To: joint design team
Subject: kick-off, joint actuator for our robot hands

We run robot hands in our own handling cells and repair them ourselves. Their fingers need a powered joint: motor, reducer and position sensor in one small unit that also forms the hinge between two links. We need 1,000 a year.

**Performance**
- 0.45 N m continuous, 0.8 N m peak, 600 degrees/s, on 24 V.
- Carries 3 kg hung at the moving link's screws.
- Turns at least 110 degrees each way from straight.
- Backlash at the output under 25 arc minutes.
- With the power off, a technician can move the joint by hand.

**Room**
- With the joint straight, at most 25 mm along the joint axis and 22 mm across, so that fingers can lie side by side.
- At most 34 mm from link to link with the joint straight.
- At most 50 g.

**Interfaces**
- Fixed link: two faces square to the axis, 15.4 mm apart. Each has two M1.6 threads, 4.6 mm apart and 12.1 mm from the axis. The front face has a 1 mm dowel 11.3 mm from the axis.
- Moving link: M1.6 screws parallel to the axis, in pairs 4.6 mm apart, 14.2 mm from the axis, at two stations 11.3 mm apart. Each station has a 1.2 mm dowel 15 mm from the axis.
- The hand's controller holds the three-phase driver and reads position over SPI. Its flat cables have 0.5 mm pitch: seven ways (4 x 0.3 mm) for the sensor and nine (5 x 0.3 mm) for the motor.
- A slow homing move at power-up is acceptable.

**Environment and upkeep**
- Dry, clean indoor air up to 40 °C. The fixed link takes the heat and stays below 50 °C.
- No lubrication in service.
- A technician swaps a joint in ten minutes with a screwdriver, and the links need no realignment.

Processes and suppliers are open.

The designer's answer:

**What the torque asks of the motor**

3 kg at 14.2 mm is 3 × 9.81 × 0.0142 = 0.42 N m, so the payload sits just inside the continuous torque. The peak of 0.8 N m equals 56 N at the same screws. A direct drive of this size is far too weak, so the joint needs a reducer. At 50:1, 600 degrees/s is 5,000 rpm at the motor. With 75% efficiency assumed, the motor must give 0.45 / 50 / 0.75 = 12 mN m continuously and 21 mN m at peak.

**Sharing out 22 mm of length**

Everything lies on one axis in a 20 mm barrel. From the output face, the output bearing takes 4.4 mm, the reducer 4.4 mm, a partition with its washer 1.3 mm, the motor 8.4 mm, and end plate, sensor board and cover 3.5 mm. A second barrel of this size beside the first would make the joint shorter, but the two need 40 mm, against 22 mm across or 34 mm from link to link.

**One reducer stage in 4.4 mm**

A planetary gear needs two stages for 50:1. With a 0.8 mm carrier plate between them, each stage keeps under 2 mm of tooth width, and three small sun meshes carry everything. A strain wave gear wants a flexible cup about half as long as its diameter, some 8 mm here. A cycloidal stage does it in one step: discs with 50 lobes roll inside 51 ring teeth and go back one lobe for each motor turn.

Two discs, 1.9 mm thick, run on opposed cams with 0.11 mm throw, so their orbiting masses balance apart from a small couple. Discs and ring are 100Cr6 at 60 HRC; flank pressure is estimated at 1,100 MPa rated and 1,300 MPa at peak. Ten 1 x 1.5 mm rollers carry each disc. They are rated at 670 N dynamic and 460 N static, against 80 N and 140 N.

Eight hardened pins of 1.4 mm on a 10.2 mm circle take off the slow turn through bronze rollers. If the rear disc takes 43% of the peak torque, its worst pin sees 0.344 / (2 × 0.0051) = 34 N at 3.4 mm from the carrier, or about 430 MPa in bending.

**Where the backlash comes from**

Flank play of 0.006 mm a side on a 5.5 mm lever gives 7.5 arc minutes. Roller play of 0.01 mm in all, at 5.1 mm, gives 6.7. Cam rollers and shaft bearings bring the estimate to 19. That is why the drive holes lie in zones of 0.01 mm, flanks are lapped as a set and rollers are graded.

**An output bearing that is also the hinge**

The 56 N peak acts 7.9 mm behind the ball row, a tilt of 0.44 N m. Two bearings side by side would take length from the motor. One four-point row of fifteen 1.5 mm balls carries radial load, thrust and tilt. Its outer track is cut in the ring gear itself, so no press fit narrows it.

**A flat motor with teeth**

A radial motor in 8.4 mm loses about 4 mm to end turns. With a 5 mm gap radius, its gap area times radius is 690 mm³. Two flat gaps between radii of 3.9 and 6.95 mm give 1,130 mm³, so the motor is axial: one rotor with eight magnets between two stators, with gaps of 0.2 mm.

A flat winding without iron teeth is estimated to make four times the heat, so each stator has a yoke with six teeth. Yokes are a soft magnetic relative of sintered steel, pressed from iron powder with insulated grains and cured without sintering; the parts list still says sintered steel and must name it. Teeth bring cogging, estimated at 2.2 mN m. Turning the stators 7.5 degrees apart, half a cogging period, should leave 0.3 mN m, or 15 mN m at the output.

Each phase has four coils of 87 turns. The estimate is 20.8 mN m per ampere and 6.2 ohm warm, so rated torque takes 0.6 A and peak 1.05 A. At full speed the driver must give √3 × (7.3 + 3.7) = 19 V. Heat is 1.5 × 0.6² × 6.2 + 0.2 W in the iron = 3.5 W; at an estimated 9 K/W to the link, the coils run 32 K above it.

**A thin barrel and an L bracket**

The housing is milled from 420 stainless. Its wall is 0.4 mm over the reducer and 0.6 mm over the motor; the bonded ring gear and partition back the thinner part. Two feet, 2.1 mm thick, hold the 15.4 mm link between them. Peak torque puts 0.8 / 0.0096 = 83 N on 259 mm² of bond round the ring gear, 0.3 MPa, and a cross pin keys it as well.

The bracket, also 420, has a 1 mm plate and a shelf along the barrel with 0.7 mm clearance. 30 N pulling the shelf outward bends the plate with 315 N mm, about 170 MPa beside a rivet hole. The 56 N peak twists the plate's arm with 56 × 10.5 = 588 N mm, about 140 MPa in shear. M1.6 screws between the drive pins would leave only 0.5 mm of carrier on each side, so eight bosses of the carrier are riveted into the plate.

**Knowing the angle**

A sensor on the output would need a second magnet and board in the crowded front. Since homing is allowed, one absolute sensor faces a magnet on the motor shaft's tail. The host turns the shelf gently against the front foot, at about 127 degrees, and counts motor turns from there. Its 0.2 A gives some 0.16 N m, too little to lift 3 kg, so a loaded hand is unloaded first.

**Wires that never cross the joint**

Both flat cables plug into one socket between the feet. The slots differ in width, so the motor cable can't enter the sensor's slot. Three ways of 0.5 A carry each phase, 1.5 A against 1.05 A. Flexible tails run along the barrel wall to connectors on the sensor board.

**Making 1,000 a year**

Most pieces are turned or milled from bar, which suits this volume and these bores; a casting would still need every seat cut. Broaching forms the ring teeth, so the bearing bore is wide enough to let the broach through. The discs' hollows admit a 1 mm cutter. Only the yokes justify a press tool. Small bearings, balls, cam rollers, magnets and coils are bought.

**Test first, then bond**

Carrier, balls and bracket go together first, then discs, cams and partition, then the motor and sensor board. The wires that join the boards are soldered from the side. The finished drive runs in the open; only a good one is bonded and pinned into the barrel. The tails are then latched and the cover is screwed on. In service the joint is changed whole: eight screws, two cables, and dowels that put the links back in place. The fixed link has one dowel, and the moving link's two lie on one line, so each link's angle rests on its screws.

**Check against the brief**

- Volume, 1,000 a year: the processes suit it, but machine times and the supply of coils, magnets and sockets must still be worked out.
- 0.45 and 0.8 N m, 600 degrees/s on 24 V: to be tested. Full speed needs 19 V at rated torque, but √3 × (7.3 + 6.5) = 24 V at peak, which leaves no margin for the driver's own losses. Before release the coils need fewer turns, at more current, unless the buyer says that the peak isn't needed at full speed.
- 3 kg payload: needs 0.42 N m; to be tested with the torque.
- Travel: met, 125 degrees each way against 110, if the fixed link is no wider than the 8.8 mm feet.
- Backlash under 25 arc minutes: 19 estimated, to be tested.
- Moved by hand unpowered: to be tested.
- Size: met, 22 mm long against 25, 20 mm across against 22, 30.3 mm from link to link against 34.
- Mass: met, 41.6 g against 50.
- Link and cable interfaces: places and nominal sizes met, if the fixed link leaves an opening between its two faces for the socket and both cables, and its dowel is pushed in through the front foot once the joint is in place. The feet stand exactly 15.4 mm apart, so their play over the link must still be set and toleranced.
- Heat with the link at 50 °C: about 82 °C in the coils, to be tested. Standstill is worst, where one phase can take twice its mean heat; its hottest coil must be worked out for a load held still.
- No lubrication in service: greased for life, to be tested.
- Ten-minute swap without realignment: to be tested, since the screws alone set each link's angle. A further dowel in each link, off the line of the first, would set it; the buyer has to agree.

Weak spots:
- The 1.5 x 4 mm bearing at the shaft's nose is the weakest. Its life at full torque and full speed is estimated at some hundreds of hours, and at peak it is near its static rating. This stays open until the buyer gives the duty; if that asks for more, the carrier's hub must take a larger bearing.
- The cooling windows leave the motor open to dust and water.
- A bonded drive can't be repaired inside; whether changing whole joints is repair enough is a question for the buyer.

One hazard I don't accept: there is no brake, so up to 3 kg can land on a hand or foot when power fails. A brake would lock the joint that a technician must move by hand, so each joint is packed with a sheet for the hand's instructions. It requires a cell guard that keeps people out from under a loaded hand, and a load that is set down or propped before anyone reaches in. It also warns that the stop button lets a load fall, since it cuts the 24 V. The guard is part of the cell, not of this joint, and the buyer has yet to confirm that every cell has one.

design.py (build123d, millimetres) builds the pieces and their assembly, and ends with product, the parts list, where each made piece names the folder of its shop programs. Its other words: bodies: what moves as one, the first standing still; joins: how the copies of a body hold; joints: a tree, each at 0 in the pose drawn; couples: gears, screws, belts and cables; cables: drawn only; order: each copy with the way it comes from, and how far; show: about six seconds of the product at work; stands: false if it is held, hung or bolted down; mounted: what a wall, door or bench holds; part_of: the larger machine; carries: the load of its use; yearly: how many are made in a year; spec: the ratings, loads, sizes and flows of such a product; drives: what moves each axis; tools: tool points with their payload; tolerances: datums, sizes and fits that matter, by piece. Part 1 of 2:

FILE: design.py
"""Micro joint actuator, 20 mm class: axial flux motor, 50:1 cycloidal reducer, magnetic encoder.

Each piece is built about the joint's axis, its z running from the output face to the rear.
A name that ends in _AT is a distance behind the output face.
"""

import math

from build123d import *


# Fits, on the diameter
PRESS = 0.01  # inner race, the partition's skirt and the drive pins' noses, which are all stopped both ways too
LEAST_PRESS = 0.002  # what inner race and skirt keep at their loosest, since they centre the reducer
GROUND_BAND, BORED_BAND = 0.005, 0.008  # on the faces of these two fits
PIN_PRESS = 0.003  # the drive pins' shanks, graded to their holes: under 230 MPa below the ball track
RING_PRESS, NOSE_PRESS = 0.005, 0.003  # outer rings of the shaft's bearings, and the nose bearing's inner ring
RING_SLIP = 0.002  # the motor bearing's inner ring, which turns with its load
BOND = 0.04
SLIP = 0.1
LOOSE = 0.2  # round what is routed or cut by laser
LEAD = 0.1  # lead-in chamfer on thin walls
MID_LEAD, WIDE_LEAD = 0.2, 0.3

# Miniature ball bearings: bore, outside, width
NOSE_BEARING = (1.5, 4, 2)  # 681XZZ
MOTOR_BEARING, MOTOR_FLANGE = (2.5, 6, 1.8), (7.1, 0.5)  # F682X

# Housing
BARREL_D, BARREL_L, BARREL_AT = 20, 20, 2
GEAR_BORE = 19.2  # the bonded ring gear and partition back this thin wall
MOTOR_BORE = 18.8
MOUTH_L, MOUTH_ANGLE = 0.3, 20  # lead-in for the O-ring (ISO 3601-2)
FOOT_REACH, FOOT_W, FOOT_R = 14.2, 8.8, 0.7
FOOT_T, REAR_FOOT_AT = 2.1, 19.5
FOOT_CHAMFER, TIP_CHAMFER, FOOT_EDGE, ROOT_R = 0.4, 0.3, 0.15, 0.55
FOOT_HOLE_X, FOOT_HOLE_D, FOOT_SINK_D = 12.1, 1.8, 3.4  # for ISO 7046 M1.6 screws
FOOT_DOWEL_D = 1
HOLE_PITCH, DOWEL_OFFSET = 4.6, 0.8  # one pattern on feet and lugs
WINDOW_W, WINDOW_L, WINDOW_R, WINDOW_EDGE, WINDOW_AT = 3.2, 4.3, 0.7, 0.2, 12.7
WINDOW_ANGLES = (60, 140, 220, 300)
SEAT_REACH, SEAT_W, SEAT_L, SEAT_AT = 11.5, 6.8, 2.7, 13.6
CROSS_PIN_D, CROSS_PIN_L, CROSS_PIN_R, CROSS_PIN_AT = 2, 1.15, 8.8, 7.2  # keys ring gear and partition from below

# Bracket
PLATE_D, PLATE_T, PLATE_CHAMFER = 17, 1, 0.5
ARM_W = 13.4
SHELF_X, SHELF_T, SHELF_L, SHELF_EDGE = 12.2, 1.5, 19.3, 0.3
SHELF_ROOT_R, ARM_ROOT_R = 1.5, 1.2
LUG_REACH, LUG_W, LUG_T, LUG_CHAMFER, LUG_EDGE = 16.1, 8.8, 3.5, 0.4, 0.15
LUGS_AT = (3.6, 14.9)
LUG_HOLE_X, LUG_THREAD, LUG_DOWEL_D, LUG_SINK = 14.2, 1.6, 1.2, 0.1

# Output carrier and its pins
HUB_D, BOSS_HEAD_D = 5.5, 2.1
BOSS_D, BOSS_HOLE_D = 1.8, 1.9  # the play lets all eight enter the bracket together
BOSS_TAIL, BOSS_SWELL_L = 0.1, 0.5  # riveting spreads the tail into the countersink, and swells the boss under it
BOSS_POSITION = 0.04  # zone for each boss and its hole, about the hub
PINS, PIN_CIRCLE, PIN_NOSE_D = 8, 10.2, 1.15
PIN_D, PIN_L, PIN_NOSE_L = 1.4, 8.7, 1.2
PIN_POSITION = 0.01  # zone for each pin's hole in the carrier, and for each drive hole of a hardened disc
CARRIER_D, CARRIER_T, FLANGE_D, FLANGE_T = 12.6, 3.4, 13.8, 0.4
ROLLER_D, ROLLER_L, ROLLER_PLAY = 2.05, 4.3, 0.005  # graded to set the backlash
LIP_BORE = 3.4  # shoulder behind the nose bearing

# Four-point main bearing; its outer race is the front of the ring gear
RACE_D, RACE_AT = 18.4, 1.3
SEAL_BORE, SEAL_CORD, SEAL_ROOM = 18, 0.5, 0.7  # O-ring between race and barrel, squeezed by a fifth
SEAL_BEAD = 0.1  # height and land of the groove's front wall, which carries the O-ring into the barrel
SHIELD_D, SHIELD_BORE, SHIELD_T = 17.4, 15.5, 0.3
RACE_BORE, INNER_RACE_D = 16.6, 14.8  # the teeth's broach passes the first
BALLS, BALL_D, BALL_CIRCLE, BALL_AT = 15, 1.5, 15.7, 3.1
TRACK_SWELL = 0.01  # the inner track is ground this much under, and comes to size on the pinned carrier
ARCH_R, CONTACT_ANGLE = 0.8, 30  # gothic arch of both raceways
CAGE_WALL, CAGE_BACK, CAGE_H, POCKET_W = 0.6, 0.6, 2, 1.6

# Cycloidal stage
RATIO = 50
THROW = 0.11
TOOTH_TIP_D = 16
TOOTH_R = 0.5
GAP_R = 0.15
FLANK_PLAY = 0.006  # on the flanks that drive; with the play of all rollers and bearings, 19 arc minutes of backlash
TIP_PLAY = 0.015  # along the throw, where it takes up the shaft's run-out of 0.007 at most
DISC_T, DISC_LEAD = 1.9, 0.25
TIMING_D, TIMING_R = 0.8, 6.5  # the hole by which a disc is clocked
SPACER_D, SPACER_BORE, SPACER_T = 15.2, 12.6, 0.2
THRUST_BORE, THRUST_T = 4.2, 0.3
PILOT_D = 18.2  # the ring gear's spigot, which centres the partition

# Cam bearings: rollers that run on the cams and in the discs. C 670 N and C0 460 N, against 80 N rated and 140 N at peak
CAM_D, CAM_W, CAM_PLAY = 4, 2, 0.004
CAM_ROLLERS, CAM_ROLLER_D, CAM_ROLLER_L = 10, 1, 1.5
CAM_CAGE_WALL, CAM_POCKET_PLAY = 0.6, 0.05

# Shaft
NECK_D, COLLAR_D, SHOULDER_D, STUB_D = 2.1, 5.2, 3.3, 1
NECK_GAP = 0.3  # behind the nose bearing; it takes the stack's scatter, and the motor bearing alone locates the shaft
SHAFT_FLAT = 1  # from the axis
CENTRE_HOLE_D = 0.8

# Motor
PARTITION_T = 1
LEG_ANGLES, LEG_W, LEG_BORE = (40, 160, 280), 3.2, 17.3  # between the windows; they carry the end plate and set the air gaps
YOKE_D, YOKE_HUB_D, YOKE_T = 16, 7.2, 1
COILS, CORE_X0, CORE_R1, CORE_SLOT, CORE_CORNER = 6, 3.9, 6.95, 3.2, 0.45  # the yoke's teeth, one in each coil
CORE_H = 2.3
STAGGER = 7.5  # half a cogging period between the stators, which leaves 0.3 of 2.2 mN m
COIL_TURNS, TAPE_T, COIL_H, COIL_PLAY = 29, 0.05, 1.8, 0.04
TAB_R, TAB_ANGLE, TAB_W = 7.8, 25, 0.5
FILM_D, FILM_BORE, FILM_T = 16.4, 5.2, 0.05
BOARD_D, STATOR_BORE, STATOR_T = 16.8, 4, 0.4
AIR_GAP = 0.2
ROTOR_D, ROTOR_T, ROTOR_HUB_D = 16.3, 1.4, 3.4
POLES, MAGNET_R0, MAGNET_R1, MAGNET_CORNER, SPOKE_W = 8, 3.2, 7.7, 0.55, 0.5
EAR_REACH, EAR_W, EAR_ROOT_R = 8.8, 4.6, 0.5  # on each board, with three plated half holes into which the wires are laid from outside
WIRE_D, WIRE_PITCH, HALF_HOLE_D = 0.4, 1.27, 0.6
LINK_ANGLE, LEAD_ANGLE = 120, 190  # links join the stators, leads the rear stator and the encoder board
KEY_D, KEY_L, KEY_R, KEY_ANGLE = 0.8, 1.8, 7.5, 60  # dowel pin that clocks a yoke, and ends short of the film on it
END_PLATE_T, END_RIM_H = 1, 0.6
NOTCH_X, NOTCH_W, NOTCH_R = 7, 5.6, 1.1  # in the end plate, for the tails and for the leads

# Encoder and cover
SENSE_MAGNET_D, SENSE_MAGNET_T, SENSE_GAP, SENSOR_H = 3, 1, 0.5, 1.2
BOARD_T = 0.5
PLUG_L, PLUG_H, SIGNAL_PLUG_X, PHASE_PLUG_X = 3, 0.9, -3.6, 2.2  # FH19C connectors on the board's back, and their mouths
WELL_D = 11  # stays 1 mm clear of the sensor's pads
POST_D, POST_H = 3.2, 1.6  # they locate the board and take the cover's screws
CHANNEL_W, CHANNEL_H = 7.8, 1.2  # in the cover, over connectors and tails; it leaves a floor of 0.8
SCREW_D, SCREW_PITCH, SCREW_L, SCREW_HEAD_D, SCREW_HEAD_H, SCREW_HOLE_D = 1.6, 0.35, 3, 2.4, 0.5, 1.8  # JCIS 10-70 type 1, M1.6 x 3
SCREW_R, SCREW_ANGLES = 7.2, (90, 270)

# Socket for two flat cables, 0.3 thick at 0.5 pitch: seven ways for the encoder (4 wide), and nine for the motor (5 wide), three to a phase.
# The motor's cable can't enter the encoder's slot, and a cable that is turned over meets no contact.
SOCKET_W, SOCKET_L, SOCKET_H = 5.8, 2, 0.9
TANG_W, TANG_L, TANG_H, TANG_R = 5.6, 1.8, 1.3, 0.55
SIGNAL_WAYS, PHASE_WAYS, WAY_PITCH, ROW_OFFSET = 7, 9, 0.5, 0.5
STRIP_W, STRIP_T, TAIL_L, TAIL_T = 0.25, 0.1, 0.3, 0.15  # contacts, and the flexible tails on them

# The stack, from the output face to the rear
REAR_AT = BARREL_AT + BARREL_L
NOSE_AT = LEAD
NECK_AT = NOSE_AT + NOSE_BEARING[2] + NECK_GAP
GEAR_AT = PLATE_T + CARRIER_T
FLANGE_AT = GEAR_AT - FLANGE_T
SPACERS_AT = (GEAR_AT, GEAR_AT + SPACER_T + CAM_W)
CAMS_AT = [depth + SPACER_T for depth in SPACERS_AT]
THRUST_AT = CAMS_AT[1] + CAM_W
PARTITION_AT = THRUST_AT + THRUST_T
FRONT_YOKE_AT = PARTITION_AT + PARTITION_T
FRONT_FILM_AT = FRONT_YOKE_AT + YOKE_T
ROTOR_HUB_AT = PARTITION_AT + MOTOR_BEARING[2]
FRONT_STATOR_AT = FRONT_FILM_AT + FILM_T
FRONT_COILS_AT = FRONT_STATOR_AT + STATOR_T
ROTOR_AT = FRONT_FILM_AT + CORE_H + AIR_GAP
REAR_YOKE_AT = ROTOR_AT + ROTOR_T + AIR_GAP + CORE_H
REAR_FILM_AT = REAR_YOKE_AT - FILM_T
REAR_COILS_AT = REAR_FILM_AT - STATOR_T
END_PLATE_AT = REAR_YOKE_AT + YOKE_T
BOARD_AT = END_PLATE_AT + END_PLATE_T  # the side with the sensor
COVER_AT = BOARD_AT + BOARD_T
SENSE_MAGNET_AT = BOARD_AT - SENSOR_H - SENSE_GAP - SENSE_MAGNET_T
CAGE_AT = BALL_AT - POCKET_W / 2 - CAGE_BACK

TOOTH_CIRCLE_R = TOOTH_TIP_D / 2 + TOOTH_R
ROLLER_BORE = PIN_D + PIN_PRESS + ROLLER_PLAY
CAM_CIRCLE, DISC_BORE = CAM_D + CAM_ROLLER_D, CAM_D + 2 * CAM_ROLLER_D + CAM_PLAY
NOSE_SEAT_D, MOTOR_SEAT_D = NOSE_BEARING[1] - RING_PRESS, MOTOR_BEARING[1] - RING_PRESS
NOSE_D, JOURNAL_D = NOSE_BEARING[0] + NOSE_PRESS, MOTOR_BEARING[0] - RING_SLIP
GEAR_D, MOTOR_D = GEAR_BORE - BOND, MOTOR_BORE - BOND
MOUTH_D = GEAR_BORE + 2 * MOUTH_L * math.tan(math.radians(MOUTH_ANGLE))
BEAD_D, SEAL_GROOVE_W = RACE_D + 2 * SEAL_BEAD, SEAL_ROOM - SEAL_BEAD
SKIRT_D, SKIRT_L = GEAR_D - PRESS, PARTITION_AT - CROSS_PIN_AT
THRUST_D = PILOT_D - LOOSE
COVER_D, COVER_T = MOTOR_BORE - SLIP, REAR_AT - COVER_AT
POST_RECESS = (POST_D + LOOSE, POST_H - BOARD_T + SLIP)
SCREW_SINK_D = SCREW_D + 2 * SCREW_HEAD_H
COIL_ANGLES = [(k + 0.5) * 360 / COILS for k in range(COILS)]
CROSS_PIN_ANGLE = WINDOW_ANGLES[0]
DRIVE_HOLE_D = ROLLER_D + 2 * THROW + ROLLER_PLAY
FOOT_HOLES = [(FOOT_HOLE_X, side * HOLE_PITCH / 2) for side in (1, -1)]
FOOT_DOWEL = (FOOT_HOLE_X - DOWEL_OFFSET, 0)
LUG_HOLES = [(-LUG_HOLE_X, side * HOLE_PITCH / 2) for side in (1, -1)]
LUG_DOWEL = (-LUG_HOLE_X - DOWEL_OFFSET, 0)
CONTACT_X = SEAT_REACH - TANG_H - TAIL_L
CAM_PLACES = list(zip(CAMS_AT, (THROW, -THROW)))
SOCKET_ROWS = ((SIGNAL_WAYS, 1), (PHASE_WAYS, -1))
AXIS_Z = BARREL_D / 2
TRAVEL = 125  # each way; at 127 the shelf meets the feet, and there the host homes the joint

ON_BASE = (Align.CENTER, Align.CENTER, Align.MIN)
FROM_LEFT = (Align.MIN, Align.CENTER)


def polar(radius, angle):
    return radius * math.cos(math.radians(angle)), radius * math.sin(math.radians(angle))


FRONT_KEY, REAR_KEY = (polar(KEY_R, side * (KEY_ANGLE + STAGGER / 2)) for side in (1, -1))
SCREWS = [polar(SCREW_R, angle) for angle in SCREW_ANGLES]


def flipped(places):
    """Places as they lie on a piece that is fitted face forward."""
    return [(x, -y) for x, y in places]


def radial(angle, z, radius=0.0):
    """A plane that faces away from the axis."""
    return Plane((*polar(radius, angle), z), x_dir=(0, 0, 1), z_dir=polar(1, angle))


def half_section(*corners):
    """Half the section of a turned piece, from corners (diameter, z) or (diameter, z, chamfer)."""
    spots = [Vector(c[0] / 2, c[1]) for c in corners]
    outline = []
    for k, (corner, spot) in enumerate(zip(corners, spots)):
        if len(corner) == 3:
            outline += [spot + (near - spot).normalized() * corner[2] for near in (spots[k - 1], spots[(k + 1) % len(spots)])]
        else:
            outline.append(spot)
    return Plane.XZ * Face(Wire.make_polygon(outline))


def raceway():
    """Section of the ball track: a gothic arch in each race, about z = 0."""
    outward, axial = polar(ARCH_R - BALL_D / 2, CONTACT_ANGLE)
    arches = []
    for side, circle in ((1, BALL_CIRCLE - TRACK_SWELL), (-1, BALL_CIRCLE)):
        with BuildSketch(Plane.XZ) as arch:
            with Locations((circle / 2 + side * outward, axial)):
                Circle(ARCH_R)
            with Locations((circle / 2 + side * outward, -axial)):
                Circle(ARCH_R, mode=Mode.INTERSECT)
        arches.append(arch.sketch)
    return dict(zip(("inner", "outer"), arches))


def in_row(count, pitch=WAY_PITCH):
    return [(k - (count - 1) / 2) * pitch for k in range(count)]


def washer(outside, bore, thickness):
    with BuildPart() as ring:
        with BuildSketch():
            Circle(outside / 2)
            Circle(bore / 2, mode=Mode.SUBTRACT)
        extrude(amount=thickness)
    return ring.part


def barrel_outline(reach, width, corner=0, root=ROOT_R):
    """The barrel with a foot or the socket's seat standing out of it."""
    with BuildSketch() as outline:
        Circle(BARREL_D / 2)
        Rectangle(reach, width, align=FROM_LEFT)
        fillet(outline.vertices().filter_by_position(Axis.X, 1, BARREL_D / 2), root)
        if corner:
            fillet(outline.vertices().group_by(Axis.X)[-1], corner)
    return outline.sketch


def make_housing():
    foot = barrel_outline(FOOT_REACH, FOOT_W, FOOT_R)
    seat = barrel_outline(SEAT_REACH, SEAT_W)
    seat_z, rear_foot_z = SEAT_AT - BARREL_AT, REAR_FOOT_AT - BARREL_AT
    shoulder_z, land = FRONT_YOKE_AT - BARREL_AT, FOOT_W / 2 - FOOT_CHAMFER
    with BuildPart() as housing:
        extrude(Pos(Z=rear_foot_z) * foot, FOOT_T)
        # The rear foot's inner edges are chamfered
        with BuildSketch(Plane.YZ):
            Polygon((-land, rear_foot_z), (land, rear_foot_z), (land + FOOT_T, rear_foot_z + FOOT_T), (-land - FOOT_T, rear_foot_z + FOOT_T), align=None)
        extrude(amount=FOOT_REACH, mode=Mode.INTERSECT)
        with BuildSketch(Plane.XZ):
            with Locations((FOOT_REACH, rear_foot_z)):
                RegularPolygon(TIP_CHAMFER, 4)
        extrude(amount=FOOT_W, both=True, mode=Mode.SUBTRACT)
        Cylinder(BARREL_D / 2, BARREL_L, align=ON_BASE)
        extrude(foot, FOOT_T)
        extrude(Pos(Z=seat_z) * seat, SEAT_L / 2, both=True)
        ends = housing.edges().group_by(Axis.Z)
        seat_top = housing.faces().filter_by(Axis.X).filter_by_position(Axis.X, BARREL_D / 2, FOOT_HOLE_X)[0]
        chamfer(ends[0] + ends[-1] + seat_top.edges(), FOOT_EDGE)
        # Stepped bore; the partition stops on its shoulder
        revolve(half_section((0, 0), (MOUTH_D, 0), (GEAR_BORE, MOUTH_L), (GEAR_BORE, shoulder_z), (MOTOR_BORE, shoulder_z),
                             (MOTOR_BORE, BARREL_L - MID_LEAD), (MOTOR_BORE + 2 * MID_LEAD, BARREL_L), (0, BARREL_L)), Axis.Z, mode=Mode.SUBTRACT)
        with BuildSketch(radial(CROSS_PIN_ANGLE, CROSS_PIN_AT - BARREL_AT)):
            Circle(CROSS_PIN_D / 2)
        extrude(amount=BARREL_D, mode=Mode.SUBTRACT)
        # Cooling windows over the motor, with chamfered edges
        for angle in WINDOW_ANGLES:
            with BuildSketch(radial(angle, WINDOW_AT - BARREL_AT)):
                RectangleRounded(WINDOW_L, WINDOW_W, WINDOW_R)
            extrude(amount=BARREL_D, mode=Mode.SUBTRACT)
            with BuildSketch(radial(angle, WINDOW_AT - BARREL_AT, BARREL_D / 2 - WINDOW_EDGE)):
                RectangleRounded(WINDOW_L, WINDOW_W, WINDOW_R)
            extrude(amount=2 * WINDOW_EDGE, taper=-45, mode=Mode.SUBTRACT)
        # Opening for the socket
        with BuildSketch(Plane.YZ):
            with Locations((0, seat_z)):
                RectangleRounded(TANG_W, TANG_L, TANG_R)
        extrude(amount=SEAT_REACH, mode=Mode.SUBTRACT)
        # Fixing holes through both feet
        with BuildSketch(Plane.XY.offset(rear_foot_z)):
            with Locations(*FOOT_HOLES):
                Circle(FOOT_HOLE_D / 2)
        extrude(amount=FOOT_T, mode=Mode.SUBTRACT)
        with Locations(Plane.XY.rotated((180, 0, 0))):
            with Locations(*FOOT_HOLES):
                CounterSinkHole(FOOT_HOLE_D / 2, FOOT_SINK_D / 2, FOOT_T, counter_sink_angle=90)
            with Locations(FOOT_DOWEL):
                Hole(FOOT_DOWEL_D / 2, FOOT_T)
    return housing.part


def plate_outline(reach=SHELF_X, root=ARM_ROOT_R):
    with BuildSketch() as outline:
        Circle(PLATE_D / 2)
        Rectangle(reach, ARM_W, align=(Align.MAX, Align.CENTER))
        fillet(outline.vertices().filter_by_position(Axis.X, -PLATE_D / 2, 0), root)
    return outline.sketch


def make_bracket():
    plate = plate_outline()
    inner_x = SHELF_T - SHELF_X
    with BuildPart() as bracket:
        extrude(plate, PLATE_T)
        chamfer(bracket.edges().group_by(Axis.Z)[0].sort_by(Axis.X)[1:], PLATE_CHAMFER)
        # Shelf along the barrel, blended into the plate
        with BuildSketch(Plane.XZ) as shelf:
            Polygon((-SHELF_X, PLATE_T), (inner_x + SHELF_ROOT_R, PLATE_T), (inner_x, PLATE_T + SHELF_ROOT_R), (inner_x, SHELF_L), (-SHELF_X, SHELF_L), align=None)
            with Locations((inner_x + SHELF_ROOT_R, PLATE_T + SHELF_ROOT_R)):
                Circle(SHELF_ROOT_R, mode=Mode.SUBTRACT)
            chamfer(shelf.vertices().group_by(Axis.Y)[-1], SHELF_EDGE)
        extrude(amount=ARM_W / 2, both=True)
        # Lugs for the next link
        with BuildSketch(Plane.YZ.offset(-LUG_REACH)) as lugs:
            with Locations(*[(0, z + LUG_T / 2) for z in LUGS_AT]):
                Rectangle(LUG_W, LUG_T)
            chamfer(lugs.vertices(), LUG_CHAMFER)
        extrude(amount=LUG_REACH - SHELF_X)
        chamfer(bracket.edges().group_by(Axis.X)[0], LUG_EDGE)
        with BuildSketch():
            with Locations(*LUG_HOLES):
                Circle(LUG_THREAD / 2)  # M1.6
            with Locations(LUG_DOWEL):
                Circle(LUG_DOWEL_D / 2)
            Circle(HUB_D / 2)
        extrude(amount=SHELF_L, mode=Mode.SUBTRACT)
        mouths = bracket.edges().filter_by(GeomType.CIRCLE).filter_by_position(Axis.X, -LUG_REACH, -SHELF_X).group_by(Axis.Z)
        chamfer(mouths[0] + mouths[-1], LUG_SINK)
        with Locations(Plane.XY.rotated((180, 0, 0))):
            with PolarLocations(PIN_CIRCLE / 2, PINS):
                CounterSinkHole(BOSS_HOLE_D / 2, BOSS_HEAD_D / 2, PLATE_T, counter_sink_angle=90)
    return bracket.part


def make_carrier(riveted=True):
    back, floor, seat = GEAR_AT, NOSE_AT + NOSE_BEARING[2], CARRIER_D + PRESS
    head = ((0, 0), (BOSS_HEAD_D, 0), (BOSS_HOLE_D, (BOSS_HEAD_D - BOSS_HOLE_D) / 2), (BOSS_D, BOSS_SWELL_L), (BOSS_D, PLATE_T))
    tail = ((0, -BOSS_TAIL), (BOSS_D, -BOSS_TAIL, LEAD), (BOSS_D, PLATE_T))
    boss = revolve(half_section(*(head if riveted else tail), (0, PLATE_T)), Axis.Z)
    with BuildPart() as carrier:
        revolve(half_section((NOSE_SEAT_D, 0, LEAD), (HUB_D - SLIP, 0, LEAD), (HUB_D - SLIP, PLATE_T), (seat, PLATE_T, LEAD), (seat, FLANGE_AT),
                             (FLANGE_D, FLANGE_AT), (FLANGE_D, back), (LIP_BORE, back), (LIP_BORE, floor), (NOSE_SEAT_D, floor)), Axis.Z)
        # Bosses round the pins key the bracket, and are riveted over it
        with PolarLocations(PIN_CIRCLE / 2, PINS):
            add(boss)
            with Locations((0, 0, back)):
                CounterBoreHole(PIN_NOSE_D / 2, PIN_D / 2, back - PIN_NOSE_L)
    return carrier.part


def make_inner_race():  # lies between the carrier's flange and the bracket
    width = FLANGE_AT - PLATE_T
    track = Pos(Z=BALL_AT - PLATE_T) * raceway()["inner"]
    with BuildPart() as race:
        revolve(half_section((CARRIER_D, 0), (INNER_RACE_D, 0, LEAD), (INNER_RACE_D, width), (CARRIER_D, width, LEAD)), Axis.Z)
        revolve(track, Axis.Z, mode=Mode.SUBTRACT)
    return race.part


def make_shield():
    return washer(SHIELD_D - BOND, SHIELD_BORE, SHIELD_T)


def make_seal_ring():  # as stretched over the race
    with BuildPart() as seal:
        Torus((RACE_D + GEAR_BORE) / 4, SEAL_CORD / 2)
    return seal.part


def make_cage():
    with BuildPart() as cage:
        with BuildSketch():
            Circle((BALL_CIRCLE + CAGE_WALL) / 2)
            Circle((BALL_CIRCLE - CAGE_WALL) / 2, mode=Mode.SUBTRACT)
        extrude(amount=CAGE_H)
        with BuildSketch(Plane.XY.offset(CAGE_BACK)):
            with PolarLocations(BALL_CIRCLE / 2, BALLS):
                Rectangle(POCKET_W, POCKET_W)
        extrude(amount=CAGE_H, mode=Mode.SUBTRACT)
    return cage.part


def ring_teeth():
    """The ring gear's opening: round teeth, one more than the disc has lobes, joined by round gaps."""
    pitch = 360 / (RATIO + 1)
    tooth = Vector(TOOTH_CIRCLE_R, 0)
    along, across = polar(TOOTH_CIRCLE_R, pitch / 2)
    gap_r = along - math.sqrt((TOOTH_R + GAP_R) ** 2 - across**2)
    flank = tooth + (Vector(polar(gap_r, pitch / 2)) - tooth).normalized() * TOOTH_R
    other_flank = Vector(flank.X, -flank.Y)
    with BuildSketch() as opening:
        with BuildLine():
            for k in range(RATIO + 1):
                turn = k * pitch
                ThreePointArc(other_flank.rotate(Axis.Z, turn), polar(TOOTH_TIP_D / 2, turn), flank.rotate(Axis.Z, turn))
                ThreePointArc(flank.rotate(Axis.Z, turn), polar(gap_r + GAP_R, turn + pitch / 2), other_flank.rotate(Axis.Z, turn + pitch))
        make_face()
    return opening.sketch


def make_ring_gear():  # z = 0 at the output face
    step, recess, pilot = BARREL_AT + SEAL_ROOM, RACE_AT + SHIELD_T, PILOT_D + PRESS
    teeth = ring_teeth()
    track = Pos(Z=BALL_AT) * raceway()["outer"]
    with BuildPart() as gear:
        revolve(half_section((SHIELD_D, RACE_AT), (RACE_D, RACE_AT, MID_LEAD), (RACE_D, step), (GEAR_D, step), (GEAR_D, CROSS_PIN_AT - LOOSE, LEAD),
                             (pilot, CROSS_PIN_AT - LOOSE), (pilot, THRUST_AT, MID_LEAD), (0, THRUST_AT), (0, GEAR_AT), (RACE_BORE, GEAR_AT),
                             (RACE_BORE, recess), (SHIELD_D, recess)), Axis.Z)
        # Bead in front of the O-ring, with a ramp over which the ring is stretched
        revolve(half_section((RACE_D, BARREL_AT - SEAL_BEAD), (BEAD_D, BARREL_AT), (BEAD_D, step - SEAL_GROOVE_W), (RACE_D, step - SEAL_GROOVE_W)), Axis.Z)
        revolve(track, Axis.Z, mode=Mode.SUBTRACT)
        extrude(teeth, THRUST_AT, dir=(0, 0, 1), mode=Mode.SUBTRACT)
        # Lead-in for the discs, over the teeth's whole height
        with Locations((0, 0, THRUST_AT - TOOTH_R)):
            Cone(RACE_BORE / 2 - TOOTH_R, RACE_BORE / 2, TOOTH_R, align=ON_BASE, mode=Mode.SUBTRACT)
        with BuildSketch(radial(CROSS_PIN_ANGLE, CROSS_PIN_AT, CROSS_PIN_R)):
            Circle(CROSS_PIN_D / 2)
        extrude(amount=CROSS_PIN_L, mode=Mode.SUBTRACT)
    return gear.part


def make_cross_pin():
    with BuildPart() as pin:
        revolve(half_section((0, 0), (CROSS_PIN_D - BOND, 0, LEAD), (CROSS_PIN_D - BOND, CROSS_PIN_L), (0, CROSS_PIN_L)), Axis.Z)
    return pin.part


def cycloid_point(angle):
    """A point of the disc's rim: the path of a ring tooth's centre, set in by the tooth's radius. Circle and inset are corrected for the two plays."""
    teeth = RATIO + 1
    shrink = (TIP_PLAY - FLANK_PLAY) / (1 - math.sqrt(1 - (THROW * teeth / TOOTH_CIRCLE_R) ** 2))
    circle, inset = Vector(polar(TOOTH_CIRCLE_R - shrink, angle)), TOOTH_R + TIP_PLAY - shrink
    centre = circle - Vector(polar(THROW, teeth * angle))
    normal = circle - Vector(polar(THROW * teeth, teeth * angle))
    return centre - normal.normalized() * inset


def disc_outline():
    """The rim as three-point arcs: a hollow, two flanks and a crest to each lobe. They lie within 0.002 of the true curve."""
    pitch, hollow, flank = 360 / RATIO, 0.11, 0.2
    middle = (hollow + flank) / 2
    spans = ((-hollow, 0, hollow), (hollow, middle, flank), (flank, 0.5, 1 - flank), (1 - flank, 1 - middle, 1 - hollow))
    with BuildSketch() as rim:
        with BuildLine():
            for lobe in range(RATIO):
                for span in spans:
                    ThreePointArc(*[cycloid_point((lobe + share) * pitch) for share in span])
        make_face()
    return rim.sketch


def make_cycloid_disc():
    rim, crests = disc_outline(), TOOTH_TIP_D / 2 + THROW
    with BuildPart() as disc:
        extrude(rim, DISC_T, dir=(0, 0, 1))
        # Lobes and drive holes have a lead-in on the front, which enters first
        Cone(crests - DISC_LEAD, crests - DISC_LEAD + DISC_T, DISC_T, align=ON_BASE, mode=Mode.INTERSECT)
        with Locations(Plane.XY.rotated((180, 0, 0))):
            with PolarLocations(PIN_CIRCLE / 2, PINS):
                CounterSinkHole(DRIVE_HOLE_D / 2, DRIVE_HOLE_D / 2 + MID_LEAD, DISC_T, counter_sink_angle=90)
        with Locations(polar(TIMING_R, 180 / PINS)):
            Hole(TIMING_D / 2)
        Hole(DISC_BORE / 2)
        chamfer(disc.edges(Select.LAST).filter_by(GeomType.CIRCLE), LEAD)
    return disc.part


def make_cam_cage():  # its pockets wrap the rollers and open toward the shaft's collar
    with BuildPart() as cage:
        with BuildSketch():
            Circle((CAM_CIRCLE + CAM_CAGE_WALL) / 2)
            Circle((CAM_CIRCLE - CAM_CAGE_WALL) / 2, mode=Mode.SUBTRACT)
        extrude(amount=DISC_T)
        with BuildSketch(Plane.XY.offset(DISC_T)):
            with PolarLocations(CAM_CIRCLE / 2, CAM_ROLLERS):
                Circle((CAM_ROLLER_D + CAM_POCKET_PLAY) / 2)
        extrude(amount=-CAM_ROLLER_L - CAM_POCKET_PLAY, mode=Mode.SUBTRACT)
    return cage.part


def make_spacer_ring():
    return washer(SPACER_D, SPACER_BORE, SPACER_T)


def make_thrust_washer():  # clamped between ring gear and partition; the reducer runs against it, and it traps the motor bearing's flange
    return washer(THRUST_D, THRUST_BORE, THRUST_T)


def make_drive_pin():  # its nose is tight in the boss, ahead of the ball track, and is the mandrel on which the boss is riveted
    nose, shank = PIN_NOSE_D + PRESS, PIN_D + PIN_PRESS
    with BuildPart() as pin:
        revolve(half_section((0, 0), (nose, 0, LEAD / 2), (nose, PIN_NOSE_L), (shank, PIN_NOSE_L, LEAD / 2), (shank, PIN_L, LEAD), (0, PIN_L)), Axis.Z)
    return pin.part


def make_roller():
    with BuildPart() as roller:
        revolve(half_section((ROLLER_BORE, 0, LEAD), (ROLLER_D, 0), (ROLLER_D, ROLLER_L, LEAD), (ROLLER_BORE, ROLLER_L)), Axis.Z)
    return roller.part


def make_cam_shaft():  # z = 0 at the output face
    end_z = SENSE_MAGNET_AT + SENSE_MAGNET_T
    cam = revolve(half_section((0, 0), (CAM_D, 0), (CAM_D, CAM_W, WIDE_LEAD), (0, CAM_W)), Axis.Z)
    with BuildPart() as shaft:
        revolve(half_section((0, CENTRE_HOLE_D / 2), (CENTRE_HOLE_D, 0), (NOSE_D, 0, LEAD), (NOSE_D, NECK_AT), (NECK_D, NECK_AT),
                             (NECK_D, SPACERS_AT[1]), (COLLAR_D, SPACERS_AT[1]), (COLLAR_D, CAMS_AT[1]), (SHOULDER_D, CAMS_AT[1]),
                             (SHOULDER_D, PARTITION_AT), (JOURNAL_D, PARTITION_AT), (JOURNAL_D, SENSE_MAGNET_AT, LEAD),
                             (STUB_D, SENSE_MAGNET_AT), (STUB_D, end_z, LEAD), (0, end_z)), Axis.Z)
        # Two opposed cams, one on each side of the collar
        with Locations(Location((THROW, 0, SPACERS_AT[1]), (180, 0, 0)), Pos(-THROW, 0, CAMS_AT[1])):
            add(cam)
        # Flat that the rotor drives
        with Locations((SHAFT_FLAT, 0, ROTOR_HUB_AT)):
            Box(JOURNAL_D, JOURNAL_D, SENSE_MAGNET_AT - ROTOR_HUB_AT, align=(Align.MIN, Align.CENTER, Align.MIN), mode=Mode.SUBTRACT)
    return shaft.part


def make_partition():  # z = 0 on the thrust washer
    hub_top, leg_top = MOTOR_BEARING[2], END_PLATE_AT - PARTITION_AT
    recess_d, recess_h = MOTOR_FLANGE[0] + SLIP, MOTOR_FLANGE[1]
    with BuildPart() as leg:
        revolve(half_section((LEG_BORE, PARTITION_T), (MOTOR_D, PARTITION_T), (MOTOR_D, leg_top), (LEG_BORE, leg_top, MID_LEAD)), Axis.Z)
        Box(MOTOR_D, LEG_W, leg_top, align=(Align.MIN, Align.CENTER, Align.MIN), mode=Mode.INTERSECT)
    with BuildPart() as partition:
        revolve(half_section((recess_d, 0), (PILOT_D, 0), (PILOT_D, -SKIRT_L, LEAD), (SKIRT_D, -SKIRT_L), (SKIRT_D, PARTITION_T), (YOKE_HUB_D, PARTITION_T),
                             (YOKE_HUB_D, hub_top, MID_LEAD), (MOTOR_SEAT_D, hub_top), (MOTOR_SEAT_D, recess_h, LEAD), (recess_d, recess_h)), Axis.Z)
        with Locations(*[Rot(Z=angle) for angle in LEG_ANGLES]):
            add(leg.part)
        # The cross pin lies in this notch, and clocks the motor to the barrel
        with BuildSketch(radial(CROSS_PIN_ANGLE, -SKIRT_L)):
            Rectangle(CROSS_PIN_D + LOOSE, CROSS_PIN_D)
        extrude(amount=SKIRT_D, mode=Mode.SUBTRACT)
        with Locations(FRONT_KEY):
            Hole(KEY_D / 2)
    return partition.part


def wedge(count, slot):
    """One of count equal sectors, less half a slot on each side."""
    apex = Vector(slot / 2 / math.sin(math.pi / count), 0)
    return apex, apex + polar(BARREL_D, -180 / count), apex + polar(BARREL_D, 180 / count)


def core_outline(play=0.0):
    """A tooth of the yoke, or with play what lies round it."""
    with BuildSketch() as core:
        Polygon(*wedge(COILS, CORE_SLOT - 2 * play), align=None)
        Circle(CORE_R1 + play, mode=Mode.INTERSECT)
        Rectangle(2 * (CORE_X0 - play), YOKE_D, mode=Mode.SUBTRACT)
        fillet(core.vertices().filter_by(lambda v: abs(v.Y) > LEAD), CORE_CORNER + play)
    return core.sketch


def core_outlines(play=0.0):
    """All teeth of a stator. It is turned by half the stagger, and the one that faces it as far the other way."""
    return [Rot(Z=angle + STAGGER / 2) * core_outline(play) for angle in COIL_ANGLES]


def yoke_outline(diameter=YOKE_D):
    with BuildSketch() as outline:
        Circle(diameter / 2)
        SlotCenterPoint(polar(YOKE_D / 2, KEY_ANGLE + STAGGER / 2), FRONT_KEY, KEY_D + BOND, mode=Mode.SUBTRACT)
    return outline.sketch


def make_yoke():
    back, teeth = yoke_outline(), core_outlines()
    with BuildPart() as yoke:
        extrude(back, YOKE_T, dir=(0, 0, 1))
        Hole((YOKE_HUB_D + BOND) / 2)
        for tooth in teeth:
            extrude(tooth, YOKE_T + CORE_H, dir=(0, 0, 1))
    return yoke.part


def make_film():
    windows = core_outlines(SLIP)
    with BuildPart() as film:
        with BuildSketch():
            Circle(FILM_D / 2)
            Circle(FILM_BORE / 2, mode=Mode.SUBTRACT)
            add(windows, mode=Mode.SUBTRACT)
        extrude(amount=FILM_T)
    return film.part


def make_coil():
    inside, outside = core_outline(COIL_PLAY), core_outline(COIL_PLAY + COIL_TURNS * TAPE_T)
    with BuildPart() as coil:
        extrude(outside, COIL_H, dir=(0, 0, 1))
        extrude(inside, COIL_H, dir=(0, 0, 1), mode=Mode.SUBTRACT)
        # Both ends of the tape are folded out as solder tabs
        with BuildSketch():
            with Locations(polar(TAB_R, TAB_ANGLE), polar(TAB_R, -TAB_ANGLE)):
                Rectangle(TAB_W, TAB_W)
        extrude(amount=2 * TAPE_T)
    return coil.part


def ear_places(angle, reach=EAR_REACH):
    """The places of U, V and W on an ear."""
    return [tuple(Vector(reach, y).rotate(Axis.Z, angle))[:2] for y in in_row(3, WIRE_PITCH)]


def board_outline(*ear_angles):
    with BuildSketch() as outline:
        Circle(BOARD_D / 2)
        for angle in ear_angles:
            Rectangle(EAR_REACH, EAR_W, rotation=angle, align=FROM_LEFT)
        fillet(outline.vertices().filter_by(lambda v: math.hypot(v.X, v.Y) < EAR_REACH), EAR_ROOT_R)
    return outline.sketch


def stator_board(*ear_angles):
    outline, windows = board_outline(*ear_angles), core_outlines(SLIP)
    with BuildPart() as board:
        with BuildSketch():
            add(outline)
            Circle(STATOR_BORE / 2, mode=Mode.SUBTRACT)
            add(windows, mode=Mode.SUBTRACT)
            with Locations(*[place for angle in ear_angles for place in ear_places(angle)]):
                Circle(HALF_HOLE_D / 2, mode=Mode.SUBTRACT)
        extrude(amount=STATOR_T)
    return board.part


def make_front_stator():  # joins six coils to the links and the star point
    return stator_board(LINK_ANGLE)


def make_rear_stator():  # joins six coils to the leads and the links, and is fitted face forward
    return stator_board(-LINK_ANGLE, -LEAD_ANGLE)


def pole_outline(play=0.0):
    """A magnet's pocket, or with play the magnet."""
    with BuildSketch() as pole:
        Polygon(*wedge(POLES, SPOKE_W + 2 * play), align=None)
        Circle(MAGNET_R1 - play, mode=Mode.INTERSECT)
        Circle(MAGNET_R0 + play, mode=Mode.SUBTRACT)
        fillet(pole.vertices().filter_by(lambda v: abs(v.Y) > LEAD), MAGNET_CORNER - play)
    return pole.sketch


def rotor_bore():
    with BuildSketch() as bore:
        Circle((MOTOR_BEARING[0] + BOND) / 2)
        with Locations((SHAFT_FLAT + BOND / 2, 0)):
            Rectangle(ROTOR_HUB_D, ROTOR_HUB_D, align=FROM_LEFT, mode=Mode.SUBTRACT)
    return bore.sketch


def make_rotor():
    hub_z = ROTOR_HUB_AT - ROTOR_AT
    pocket, bore = pole_outline(), rotor_bore()
    with BuildPart() as rotor:
        revolve(half_section((0, hub_z), (ROTOR_HUB_D, hub_z, LEAD), (ROTOR_HUB_D, 0), (ROTOR_D, 0, LEAD), (ROTOR_D, ROTOR_T), (0, ROTOR_T)), Axis.Z)
        extrude(bore, ROTOR_D, both=True, mode=Mode.SUBTRACT)
        for k in range(POLES):
            extrude(Rot(Z=k * 360 / POLES) * pocket, ROTOR_T, dir=(0, 0, 1), mode=Mode.SUBTRACT)
    return rotor.part


def make_rotor_magnet():
    outline = pole_outline(BOND / 2)
    with BuildPart() as magnet:
        extrude(outline, ROTOR_T, dir=(0, 0, 1))
    return magnet.part


def notch_outline():
    return Pos(NOTCH_X + NOTCH_W / 2) * RectangleRounded(NOTCH_W, NOTCH_W, NOTCH_R)


def make_end_plate():  # z = 0 under the yoke
    recess, notch = YOKE_D + BOND, notch_outline()
    with BuildPart() as plate:
        revolve(half_section((WELL_D, 0), (recess, 0), (recess, -END_RIM_H, MID_LEAD), (MOTOR_D, -END_RIM_H), (MOTOR_D, END_PLATE_T, WIDE_LEAD),
                             (WELL_D, END_PLATE_T)), Axis.Z)
        with BuildSketch(Plane.XY.offset(END_PLATE_T)):
            with Locations(*SCREWS):
                Circle(POST_D / 2)
        extrude(amount=POST_H)
        chamfer(plate.edges().group_by(Axis.Z)[-1], MID_LEAD)
        # Three slots across the rim take the partition's legs, which centre, clock and stop the plate
        for angle in LEG_ANGLES:
            with BuildSketch(radial(angle, -END_RIM_H)):
                Rectangle(2 * END_RIM_H, LEG_W + BOND)
                with GridLocations(0, LEG_W + BOND, 1, 2):
                    RegularPolygon(MID_LEAD, 4)
            extrude(amount=MOTOR_D, mode=Mode.SUBTRACT)
        for angle in (0, LEAD_ANGLE):
            extrude(Rot(Z=angle) * notch, END_PLATE_T, both=True, mode=Mode.SUBTRACT)
        with Locations(REAR_KEY):
            Hole(KEY_D / 2)
        with Locations(*SCREWS):
            Hole(SCREW_D / 2)  # M1.6
    return plate.part


def encoder_outline():
    disc = board_outline(-LEAD_ANGLE)
    with BuildSketch() as outline:
        add(disc)
        for angle in SCREW_ANGLES:
            SlotCenterPoint(polar(BOARD_D, -angle), polar(SCREW_R, -angle), POST_D + SLIP, mode=Mode.SUBTRACT)
        # The rear key pin's end stands in this notch, so the board seats one way round only
        SlotCenterPoint(polar(BOARD_D, KEY_ANGLE + STAGGER / 2), flipped([REAR_KEY])[0], KEY_D + 2 * LOOSE, mode=Mode.SUBTRACT)
    return outline.sketch


def make_encoder_board():  # fitted face forward
    outline = encoder_outline()
    with BuildPart() as board:
        extrude(outline, BOARD_T, dir=(0, 0, 1))
        with Locations(*flipped(ear_places(LEAD_ANGLE))):
            Hole(HALF_HOLE_D / 2)
    return board.part


def make_rear_cover():  # clamps the encoder board on both sides of its channel
    with BuildPart() as cover:
        revolve(half_section((0, 0), (COVER_D, 0, LEAD), (COVER_D, COVER_T), (0, COVER_T)), Axis.Z)
        Box(BARREL_D, CHANNEL_W, CHANNEL_H, align=ON_BASE, mode=Mode.SUBTRACT)
        with Locations(*SCREWS):
            Cylinder(POST_RECESS[0] / 2, POST_RECESS[1], align=ON_BASE, mode=Mode.SUBTRACT)
        with Locations(*[(x, y, COVER_T) for x, y in SCREWS]):
            CounterSinkHole(SCREW_HOLE_D / 2, SCREW_SINK_D / 2, counter_sink_angle=90)
    return cover.part


def make_cover_screw():  # z = 0 on top of the head
    land, recess_l, recess_w, recess_depth = SCREW_HEAD_H - (SCREW_HEAD_D - SCREW_D) / 2, 1.3, 0.3, 0.5
    with BuildPart() as screw:
        revolve(half_section((0, 0), (SCREW_HEAD_D, 0), (SCREW_HEAD_D, -land), (SCREW_D, -SCREW_HEAD_H), (SCREW_D, -SCREW_L, LEAD), (0, -SCREW_L)), Axis.Z)
        with BuildSketch():
            Rectangle(recess_l, recess_w)
            Rectangle(recess_w, recess_l)
        extrude(amount=-recess_depth, mode=Mode.SUBTRACT)
    return screw.part


def contact_sections():
    with BuildSketch() as sections:
        with Locations(*[(x, side * ROW_OFFSET) for ways, side in SOCKET_ROWS for x in in_row(ways)]):
            Rectangle(STRIP_W, STRIP_T)
    return sections.sketch


def make_socket():  # z = 0 on the seat; the motor's slot lies toward -y
    slot_t, slot_depth, catch_r, catch_h = 0.35, 1.9, 0.6, 0.15
    sections = contact_sections()
    with BuildPart() as socket:
        Box(SOCKET_W, SOCKET_L, SOCKET_H, align=ON_BASE)
        chamfer(socket.edges().group_by(Axis.Z)[-1], LEAD)
        with BuildSketch():
            RectangleRounded(TANG_W - BOND, TANG_L - BOND, TANG_R)
        extrude(amount=-TANG_H)
        # Round catches at both ends of a slot snap into the side notches of its cable
        for ways, side in SOCKET_ROWS:
            width = (ways + 1) * WAY_PITCH + SLIP
            with BuildSketch(Plane.XZ.offset(-side * (ROW_OFFSET + (STRIP_T - slot_t) / 2))):
                with Locations((0, SOCKET_H)):
                    Rectangle(width, 2 * slot_depth)
                with GridLocations(width + 2 * (catch_r - catch_h), 0, 2, 1):
                    Circle(catch_r, mode=Mode.SUBTRACT)
            extrude(amount=slot_t / 2, both=True, mode=Mode.SUBTRACT)
        extrude(sections, TANG_H, both=True, mode=Mode.SUBTRACT)
    return socket.part


def make_socket_contacts():
    length, sections = 1.8, contact_sections()
    with BuildPart() as contacts:
        extrude(sections, length)
    return contacts.part


def make_inner_ring(bore, outside, width):
    shoulder = bore + (outside - bore) * 0.28
    with BuildPart() as ring:
        revolve(half_section((bore, 0, LEAD), (shoulder, 0), (shoulder, width), (bore, width, LEAD)), Axis.Z)
    return ring.part


def make_outer_ring(bore, outside, width, flange=None):
    """With the sunken band of balls and shields."""
    band, shoulder = (bore + (outside - bore) * share for share in (0.36, 0.72))
    front = [(flange[0], 0), flange, (outside, flange[1])] if flange else [(outside, 0, LEAD)]
    with BuildPart() as ring:
        revolve(half_section((shoulder, 0), *front, (outside, width, LEAD), (shoulder, width),
                             (shoulder, width - LEAD), (band, width - LEAD), (band, LEAD), (shoulder, LEAD)), Axis.Z)
    return ring.part


def make_pin(diameter, length):
    with BuildPart() as pin:
        Cylinder(diameter / 2, length, align=ON_BASE)
        chamfer(pin.edges().filter_by(GeomType.CIRCLE), LEAD / 2)
    return pin.part


def make_ball():
    with BuildPart() as ball:
        Sphere(BALL_D / 2)
    return ball.part


def make_encoder_magnet():
    return washer(SENSE_MAGNET_D, STUB_D + BOND, SENSE_MAGNET_T)


def point(x, y, depth):
    """A point given about the joint's axis, in the product's frame."""
    return [x, depth, AXIS_Z - y]


def at(depth, x=0.0, y=0.0, turn=0.0):
    return Location(point(x, y, depth), (-90, 0, 0)) * Rot(Z=turn)


def on_cam(k):
    """A cam's cage, which turns its open side to the other."""
    depth, x = CAM_PLACES[k]
    return at(depth + CAM_W / 2, x) * Rot(X=180 * k) * Pos(Z=-DISC_T / 2)


def wire_places(angle):
    return ear_places(angle, EAR_REACH - (HALF_HOLE_D - WIRE_D - BOND) / 2)


def on_seat(reach):
    return Location(Plane(point(reach, 0, SEAT_AT), x_dir=(0, 0, -1), z_dir=(1, 0, 0)))


def spaced(count, diameter):
    return [polar(diameter / 2, k * 360 / count) for k in range(count)]

if __name__ == "__main__":
    disc, spacer_ring, yoke, film = make_cycloid_disc(), make_spacer_ring(), make_yoke(), make_film()
    ball, roller, magnet = make_ball(), make_roller(), make_rotor_magnet()
    drive_pin, coil, screw = make_drive_pin(), make_coil(), make_cover_screw()
    link, lead = make_pin(WIRE_D, REAR_FILM_AT - FRONT_STATOR_AT), make_pin(WIRE_D, COVER_AT - REAR_COILS_AT)
    cam_cage, cam_roller, key_pin = make_cam_cage(), make_pin(CAM_ROLLER_D, CAM_ROLLER_L), make_pin(KEY_D, KEY_L)
    disc_float = (CAM_W - DISC_T) / 2
    assembly = Compound(children=[
        at(BARREL_AT) * make_housing(),  # Housing-1
        at(0) * make_bracket(),  # Bracket-1
        at(0) * make_carrier(),  # Carrier-1
        at(PLATE_T) * make_inner_race(),  # Inner race-1
        at(BARREL_AT + SEAL_ROOM - SEAL_GROOVE_W / 2) * make_seal_ring(),  # Seal ring-1
        at(RACE_AT) * make_shield(),  # Shield-1
        at(CAGE_AT) * make_cage(),  # Cage-1
        *[at(BALL_AT, *place) * ball for place in spaced(BALLS, BALL_CIRCLE)],  # Ball
        *[at(0, *place) * drive_pin for place in spaced(PINS, PIN_CIRCLE)],  # Drive pin
        *[at(GEAR_AT + disc_float, *place) * roller for place in spaced(PINS, PIN_CIRCLE)],  # Roller
        at(0) * make_ring_gear(),  # Ring gear-1
        at(0) * Location(radial(CROSS_PIN_ANGLE, CROSS_PIN_AT, CROSS_PIN_R)) * make_cross_pin(),  # Cross pin-1
        at(CAMS_AT[0] + disc_float, THROW) * disc,  # Cycloid disc-1
        at(CAMS_AT[1] + disc_float, -THROW, turn=90) * disc,  # Cycloid disc-2
        *[at(depth) * spacer_ring for depth in SPACERS_AT],  # Spacer ring
        at(THRUST_AT) * make_thrust_washer(),  # Thrust washer-1
        at(0) * make_cam_shaft(),  # Cam shaft-1
        at(NOSE_AT) * make_inner_ring(*NOSE_BEARING),  # Nose bearing inner-1
        at(NOSE_AT) * make_outer_ring(*NOSE_BEARING),  # Nose bearing outer-1
        *[on_cam(k) * cam_cage for k in (0, 1)],  # Cam cage
        *[on_cam(k) * Pos(*place, DISC_T - CAM_ROLLER_L) * cam_roller for k in (0, 1) for place in spaced(CAM_ROLLERS, CAM_CIRCLE)],  # Cam roller
        at(PARTITION_AT) * make_inner_ring(*MOTOR_BEARING),  # Motor bearing inner-1
        at(PARTITION_AT) * make_outer_ring(*MOTOR_BEARING, MOTOR_FLANGE),  # Motor bearing outer-1
        at(PARTITION_AT) * make_partition(),  # Partition-1
        at(PARTITION_AT, *FRONT_KEY) * key_pin,  # Key pin-1
        at(BOARD_AT + LOOSE - KEY_L, *REAR_KEY) * key_pin,  # Key pin-2
        at(FRONT_YOKE_AT) * yoke,  # Yoke-1
        at(END_PLATE_AT) * Rot(X=180) * yoke,  # Yoke-2
        *[side * film for side in (at(FRONT_FILM_AT), at(REAR_YOKE_AT) * Rot(X=180))],  # Insulating film
        at(FRONT_STATOR_AT) * make_front_stator(),  # Front stator-1
        at(REAR_FILM_AT) * Rot(X=180) * make_rear_stator(),  # Rear stator-1
        *[side * Rot(Z=angle + STAGGER / 2) * coil for side in (at(FRONT_COILS_AT), at(REAR_COILS_AT) * Rot(X=180)) for angle in COIL_ANGLES],  # Stator coil
        *[at(FRONT_STATOR_AT, *place) * link for place in wire_places(LINK_ANGLE)],  # Phase link
        *[at(REAR_COILS_AT, *place) * lead for place in wire_places(LEAD_ANGLE)],  # Phase lead
        at(ROTOR_AT) * make_rotor(),  # Rotor-1
        *[at(ROTOR_AT, turn=k * 360 / POLES) * magnet for k in range(POLES)],  # Rotor magnet
        at(END_PLATE_AT) * make_end_plate(),  # End plate-1
        at(SENSE_MAGNET_AT) * make_encoder_magnet(),  # Encoder magnet-1
        at(COVER_AT) * Rot(X=180) * make_encoder_board(),  # Encoder board-1
        at(COVER_AT) * make_rear_cover(),  # Rear cover-1
        *[at(REAR_AT, *place) * screw for place in SCREWS],  # Cover screw
        on_seat(SEAT_REACH) * make_socket(),  # Socket-1
        on_seat(CONTACT_X) * make_socket_contacts(),  # Socket contacts-1
    ])


def copies(name, count):
    return [f"{name}-{k + 1}" for k in range(count)]


def bearing(name):
    return [f"{name} bearing inner-1", f"{name} bearing outer-1"]


def coils(k):
    return copies("Stator coil", k * COILS)[-COILS:]


def bearing_pieces(name, kind, sizes, grams):
    bought = {"bought": "ball bearing {} {} x {} x {}".format(kind, *sizes), "material": "bearing steel 100Cr6", "finish": "polished steel"}
    return {f"{name} bearing inner": {**bought, "grams": grams[0]}, f"{name} bearing outer": {**bought, "grams": grams[1]}}


def tail_conductor(across, side):
    """One way of a flexible tail: from its contact, stuck along the barrel's wall, then folded over the encoder board's back into its connector.
    The encoder's tail lies outside the motor's and passes over its connector. Before they are folded they stand 13 and 7 mm out of the barrel."""
    bend, start, mouth = 0.8, SEAT_AT + side * ROW_OFFSET, COVER_AT + PLUG_H / 2
    wall_x = math.sqrt(MOTOR_BORE**2 - NOTCH_W**2) / 2 + side * (TAIL_T + BOND) / 2
    level = COVER_AT + (PLUG_H + CHANNEL_H) / 2 if side > 0 else mouth
    way = [(CONTACT_X, start, INWARD), (wall_x, start + bend, REAR), (wall_x, level - bend, REAR), (wall_x - bend, level, INWARD)]
    way += [(PHASE_PLUG_X - PLUG_L, level, INWARD), (SIGNAL_PLUG_X, mouth, INWARD)] if side > 0 else [(PHASE_PLUG_X, mouth, INWARD)]
    return {"d": TAIL_T, "finish": "#b8641e plastic", "through": [["frame", point(x, across, depth), heading] for x, depth, heading in way]}


def cam_rollers(k):
    return copies("Cam roller", k * CAM_ROLLERS)[-CAM_ROLLERS:]


def drawing(face_z, register, *features):
    """Tolerances that are taken from a face and from a round register (diameter, z)."""
    return {"general": "ISO 2768-mK", "datums": [[*polar(PIN_CIRCLE / 2, 180 / PINS), face_z], [register[0] / 2, 0, register[1]]], "features": list(features)}


def pin_pattern(diameter, z, zone):
    """Eight bosses or holes on the pins' circle."""
    return [{"at": [x, y, z], "d": diameter, "position": zone} for x, y in spaced(PINS, PIN_CIRCLE)]


def press_seat(bore, z):
    return {"at": [(bore + PRESS) / 2, 0, z], "size": [-GROUND_BAND, 0]}


def press_bore(bore, z, band):
    over = round(PRESS - GROUND_BAND - LEAST_PRESS, 3)
    return {"at": [bore / 2, 0, z], "size": [round(over - band, 3), over]}


def stator_steps(k, way):
    return [{"put": pieces, "from": way, "travel": 6} for pieces in ([f"Insulating film-{k}"], [STATORS[k]], coils(k)[::2], coils(k)[1::2])]


def from_side(angle):
    return list(Vector(OUTWARD).rotate(Axis.Y, angle))


def ball_step(k):
    """With the inner race pushed against the outer, a ball drops in at the wide side and is rolled to its place."""
    gap, hub = (RACE_BORE - INNER_RACE_D) / 2, ["Inner race-1", "Carrier-1", *copies("Drive pin", PINS)]
    step = {"put": [f"Ball-{k + 1}"], "path": [[-gap / 2, 0, 0], [0, -8, 0]], "aside": {copy: [-gap, 0, 0] for copy in hub}}
    if k:
        step["turn"] = {"at": CENTRE, "axis": FRONT, "angle": k * 360 / BALLS}
    return step


FRONT, REAR, INWARD, OUTWARD = [0, -1, 0], [0, 1, 0], [-1, 0, 0], [1, 0, 0]
CENTRE = point(0, 0, BALL_AT)
TOOL_POINT = point(-LUG_HOLE_X, 0, (sum(LUGS_AT) + LUG_T) / 2)
BOSS_AT, SPIGOT_AT = (BOSS_SWELL_L + PLATE_T) / 2, (CROSS_PIN_AT + THRUST_AT) / 2
STATORS = {1: "Front stator-1", 2: "Rear stator-1"}
SOCKET = "double socket for 7-way and 9-way 0.5 mm flat cables, side catches, flexible tails, 50 V 0.5 A a way"  # made to order, in no catalogue

product = {
    "name": "Micro robot joint actuator, 20 mm, 50:1",
    "yearly": 1000,
    "pieces": {
        "Housing": {"folder": "housing", "material": "stainless steel 420", "finish": "stainless steel"},  # cut as sold, QT800
        "Bracket": {"folder": "bracket", "material": "stainless steel 420", "finish": "stainless steel"},
        "Carrier": {"folder": "carrier", "material": "alloy steel 42CrMo4", "finish": "blackened steel"},
        "Inner race": {"folder": "inner_race", "material": "bearing steel 100Cr6", "finish": "polished steel"},
        "Shield": {"folder": "shield", "material": "free-cutting steel 11SMnPb30", "finish": "blackened steel"},
        "Cage": {"folder": "cage", "material": "phenolic laminate", "finish": "brown plastic"},
        "Drive pin": {"folder": "drive_pin", "material": "bearing steel 100Cr6", "finish": "polished steel"},
        "Roller": {"folder": "roller", "material": "phosphor bronze", "finish": "bronze"},
        # Both gears are 60 HRC; their flanks see 1100 MPa at the rated torque and 1300 at peak
        "Ring gear": {"folder": "ring_gear", "material": "bearing steel 100Cr6", "finish": "polished steel"},
        "Cycloid disc": {"folder": "cycloid_disc", "material": "bearing steel 100Cr6", "finish": "steel"},
        "Cam cage": {"folder": "cam_cage", "material": "phosphor bronze", "finish": "bronze"},
        "Cross pin": {"folder": "cross_pin", "material": "stainless steel 303", "finish": "stainless steel"},
        "Thrust washer": {"folder": "thrust_washer", "material": "spring steel", "finish": "steel"},
        "Spacer ring": {"folder": "spacer_ring", "material": "spring steel", "finish": "steel"},
        "Cam shaft": {"folder": "cam_shaft", "material": "bearing steel 100Cr6", "finish": "polished steel"},
        "Partition": {"folder": "partition", "material": "aluminium 7075-T6", "finish": "aluminium"},
        "Yoke": {"folder": "yoke", "material": "sintered steel", "finish": "steel"},
        "Insulating film": {"folder": "film", "material": "PET", "finish": "#b8641e plastic"},
        "Front stator": {"folder": "front_stator", "material": "FR4", "finish": "black plastic"},
        "Rear stator": {"folder": "rear_stator", "material": "FR4", "finish": "black plastic"},
        "Rotor": {"folder": "rotor", "material": "stainless steel 303", "finish": "stainless steel"},
        "End plate": {"folder": "end_plate", "material": "aluminium 6061-T6", "finish": "anodised aluminium"},
        "Encoder board": {"folder": "encoder_board", "material": "FR4", "finish": "green plastic"},
        "Rear cover": {"folder": "rear_cover", "material": "aluminium 6061-T6", "finish": "anodised aluminium"},
        "Ball": {"bought": f"BALL {BALL_D}"},  # grade 5, stocked in gauges 0.001 apart
        "Cam roller": {"bought": f"steel roller {CAM_ROLLER_D} x {CAM_ROLLER_L}, 60 HRC, ground, in gauges 0.001 apart", "material": "bearing steel 100Cr6",
                       "finish": "polished steel", "grams": 0.009},
        "Seal ring": {"bought": f"O-ring {SEAL_BORE} x {SEAL_CORD}", "material": "rubber NBR", "finish": "black rubber", "grams": 0.014},
        "Key pin": {"bought": f"dowel pin {KEY_D} m6 x {KEY_L}, length within 0.05", "material": "steel C45", "finish": "steel", "grams": 0.007},
        "Phase link": {"bought": f"enamelled copper wire {WIRE_D}, long, ends tinned", "material": "copper", "finish": "copper", "grams": 0.007},
        "Phase lead": {"bought": f"enamelled copper wire {WIRE_D}, short, ends tinned", "material": "copper", "finish": "copper", "grams": 0.003},
        "Cover screw": {"bought": f"countersunk screw JCIS 10-70 M{SCREW_D} x {SCREW_L}, cross recess, with locking patch", "material": "stainless steel 304",
                        "finish": "stainless steel", "grams": 0.05,
                        "threads": [{"male": True, "d": SCREW_D, "pitch": SCREW_PITCH, "from": [0, 0, -SCREW_HEAD_H], "to": [0, 0, -SCREW_L]}]},
        # A flat winding with no teeth would take four times the heat, so the printed winding is rolled from flexible circuit round teeth
        # Coils and magnets are made to order
        "Stator coil": {"bought": f"motor coil, {COIL_TURNS} layers of flexible circuit, three tracks 0.5 x 0.035 in series on polyimide, epoxy dipped, class H",
                        "material": "copper", "finish": "black plastic", "grams": 0.23},
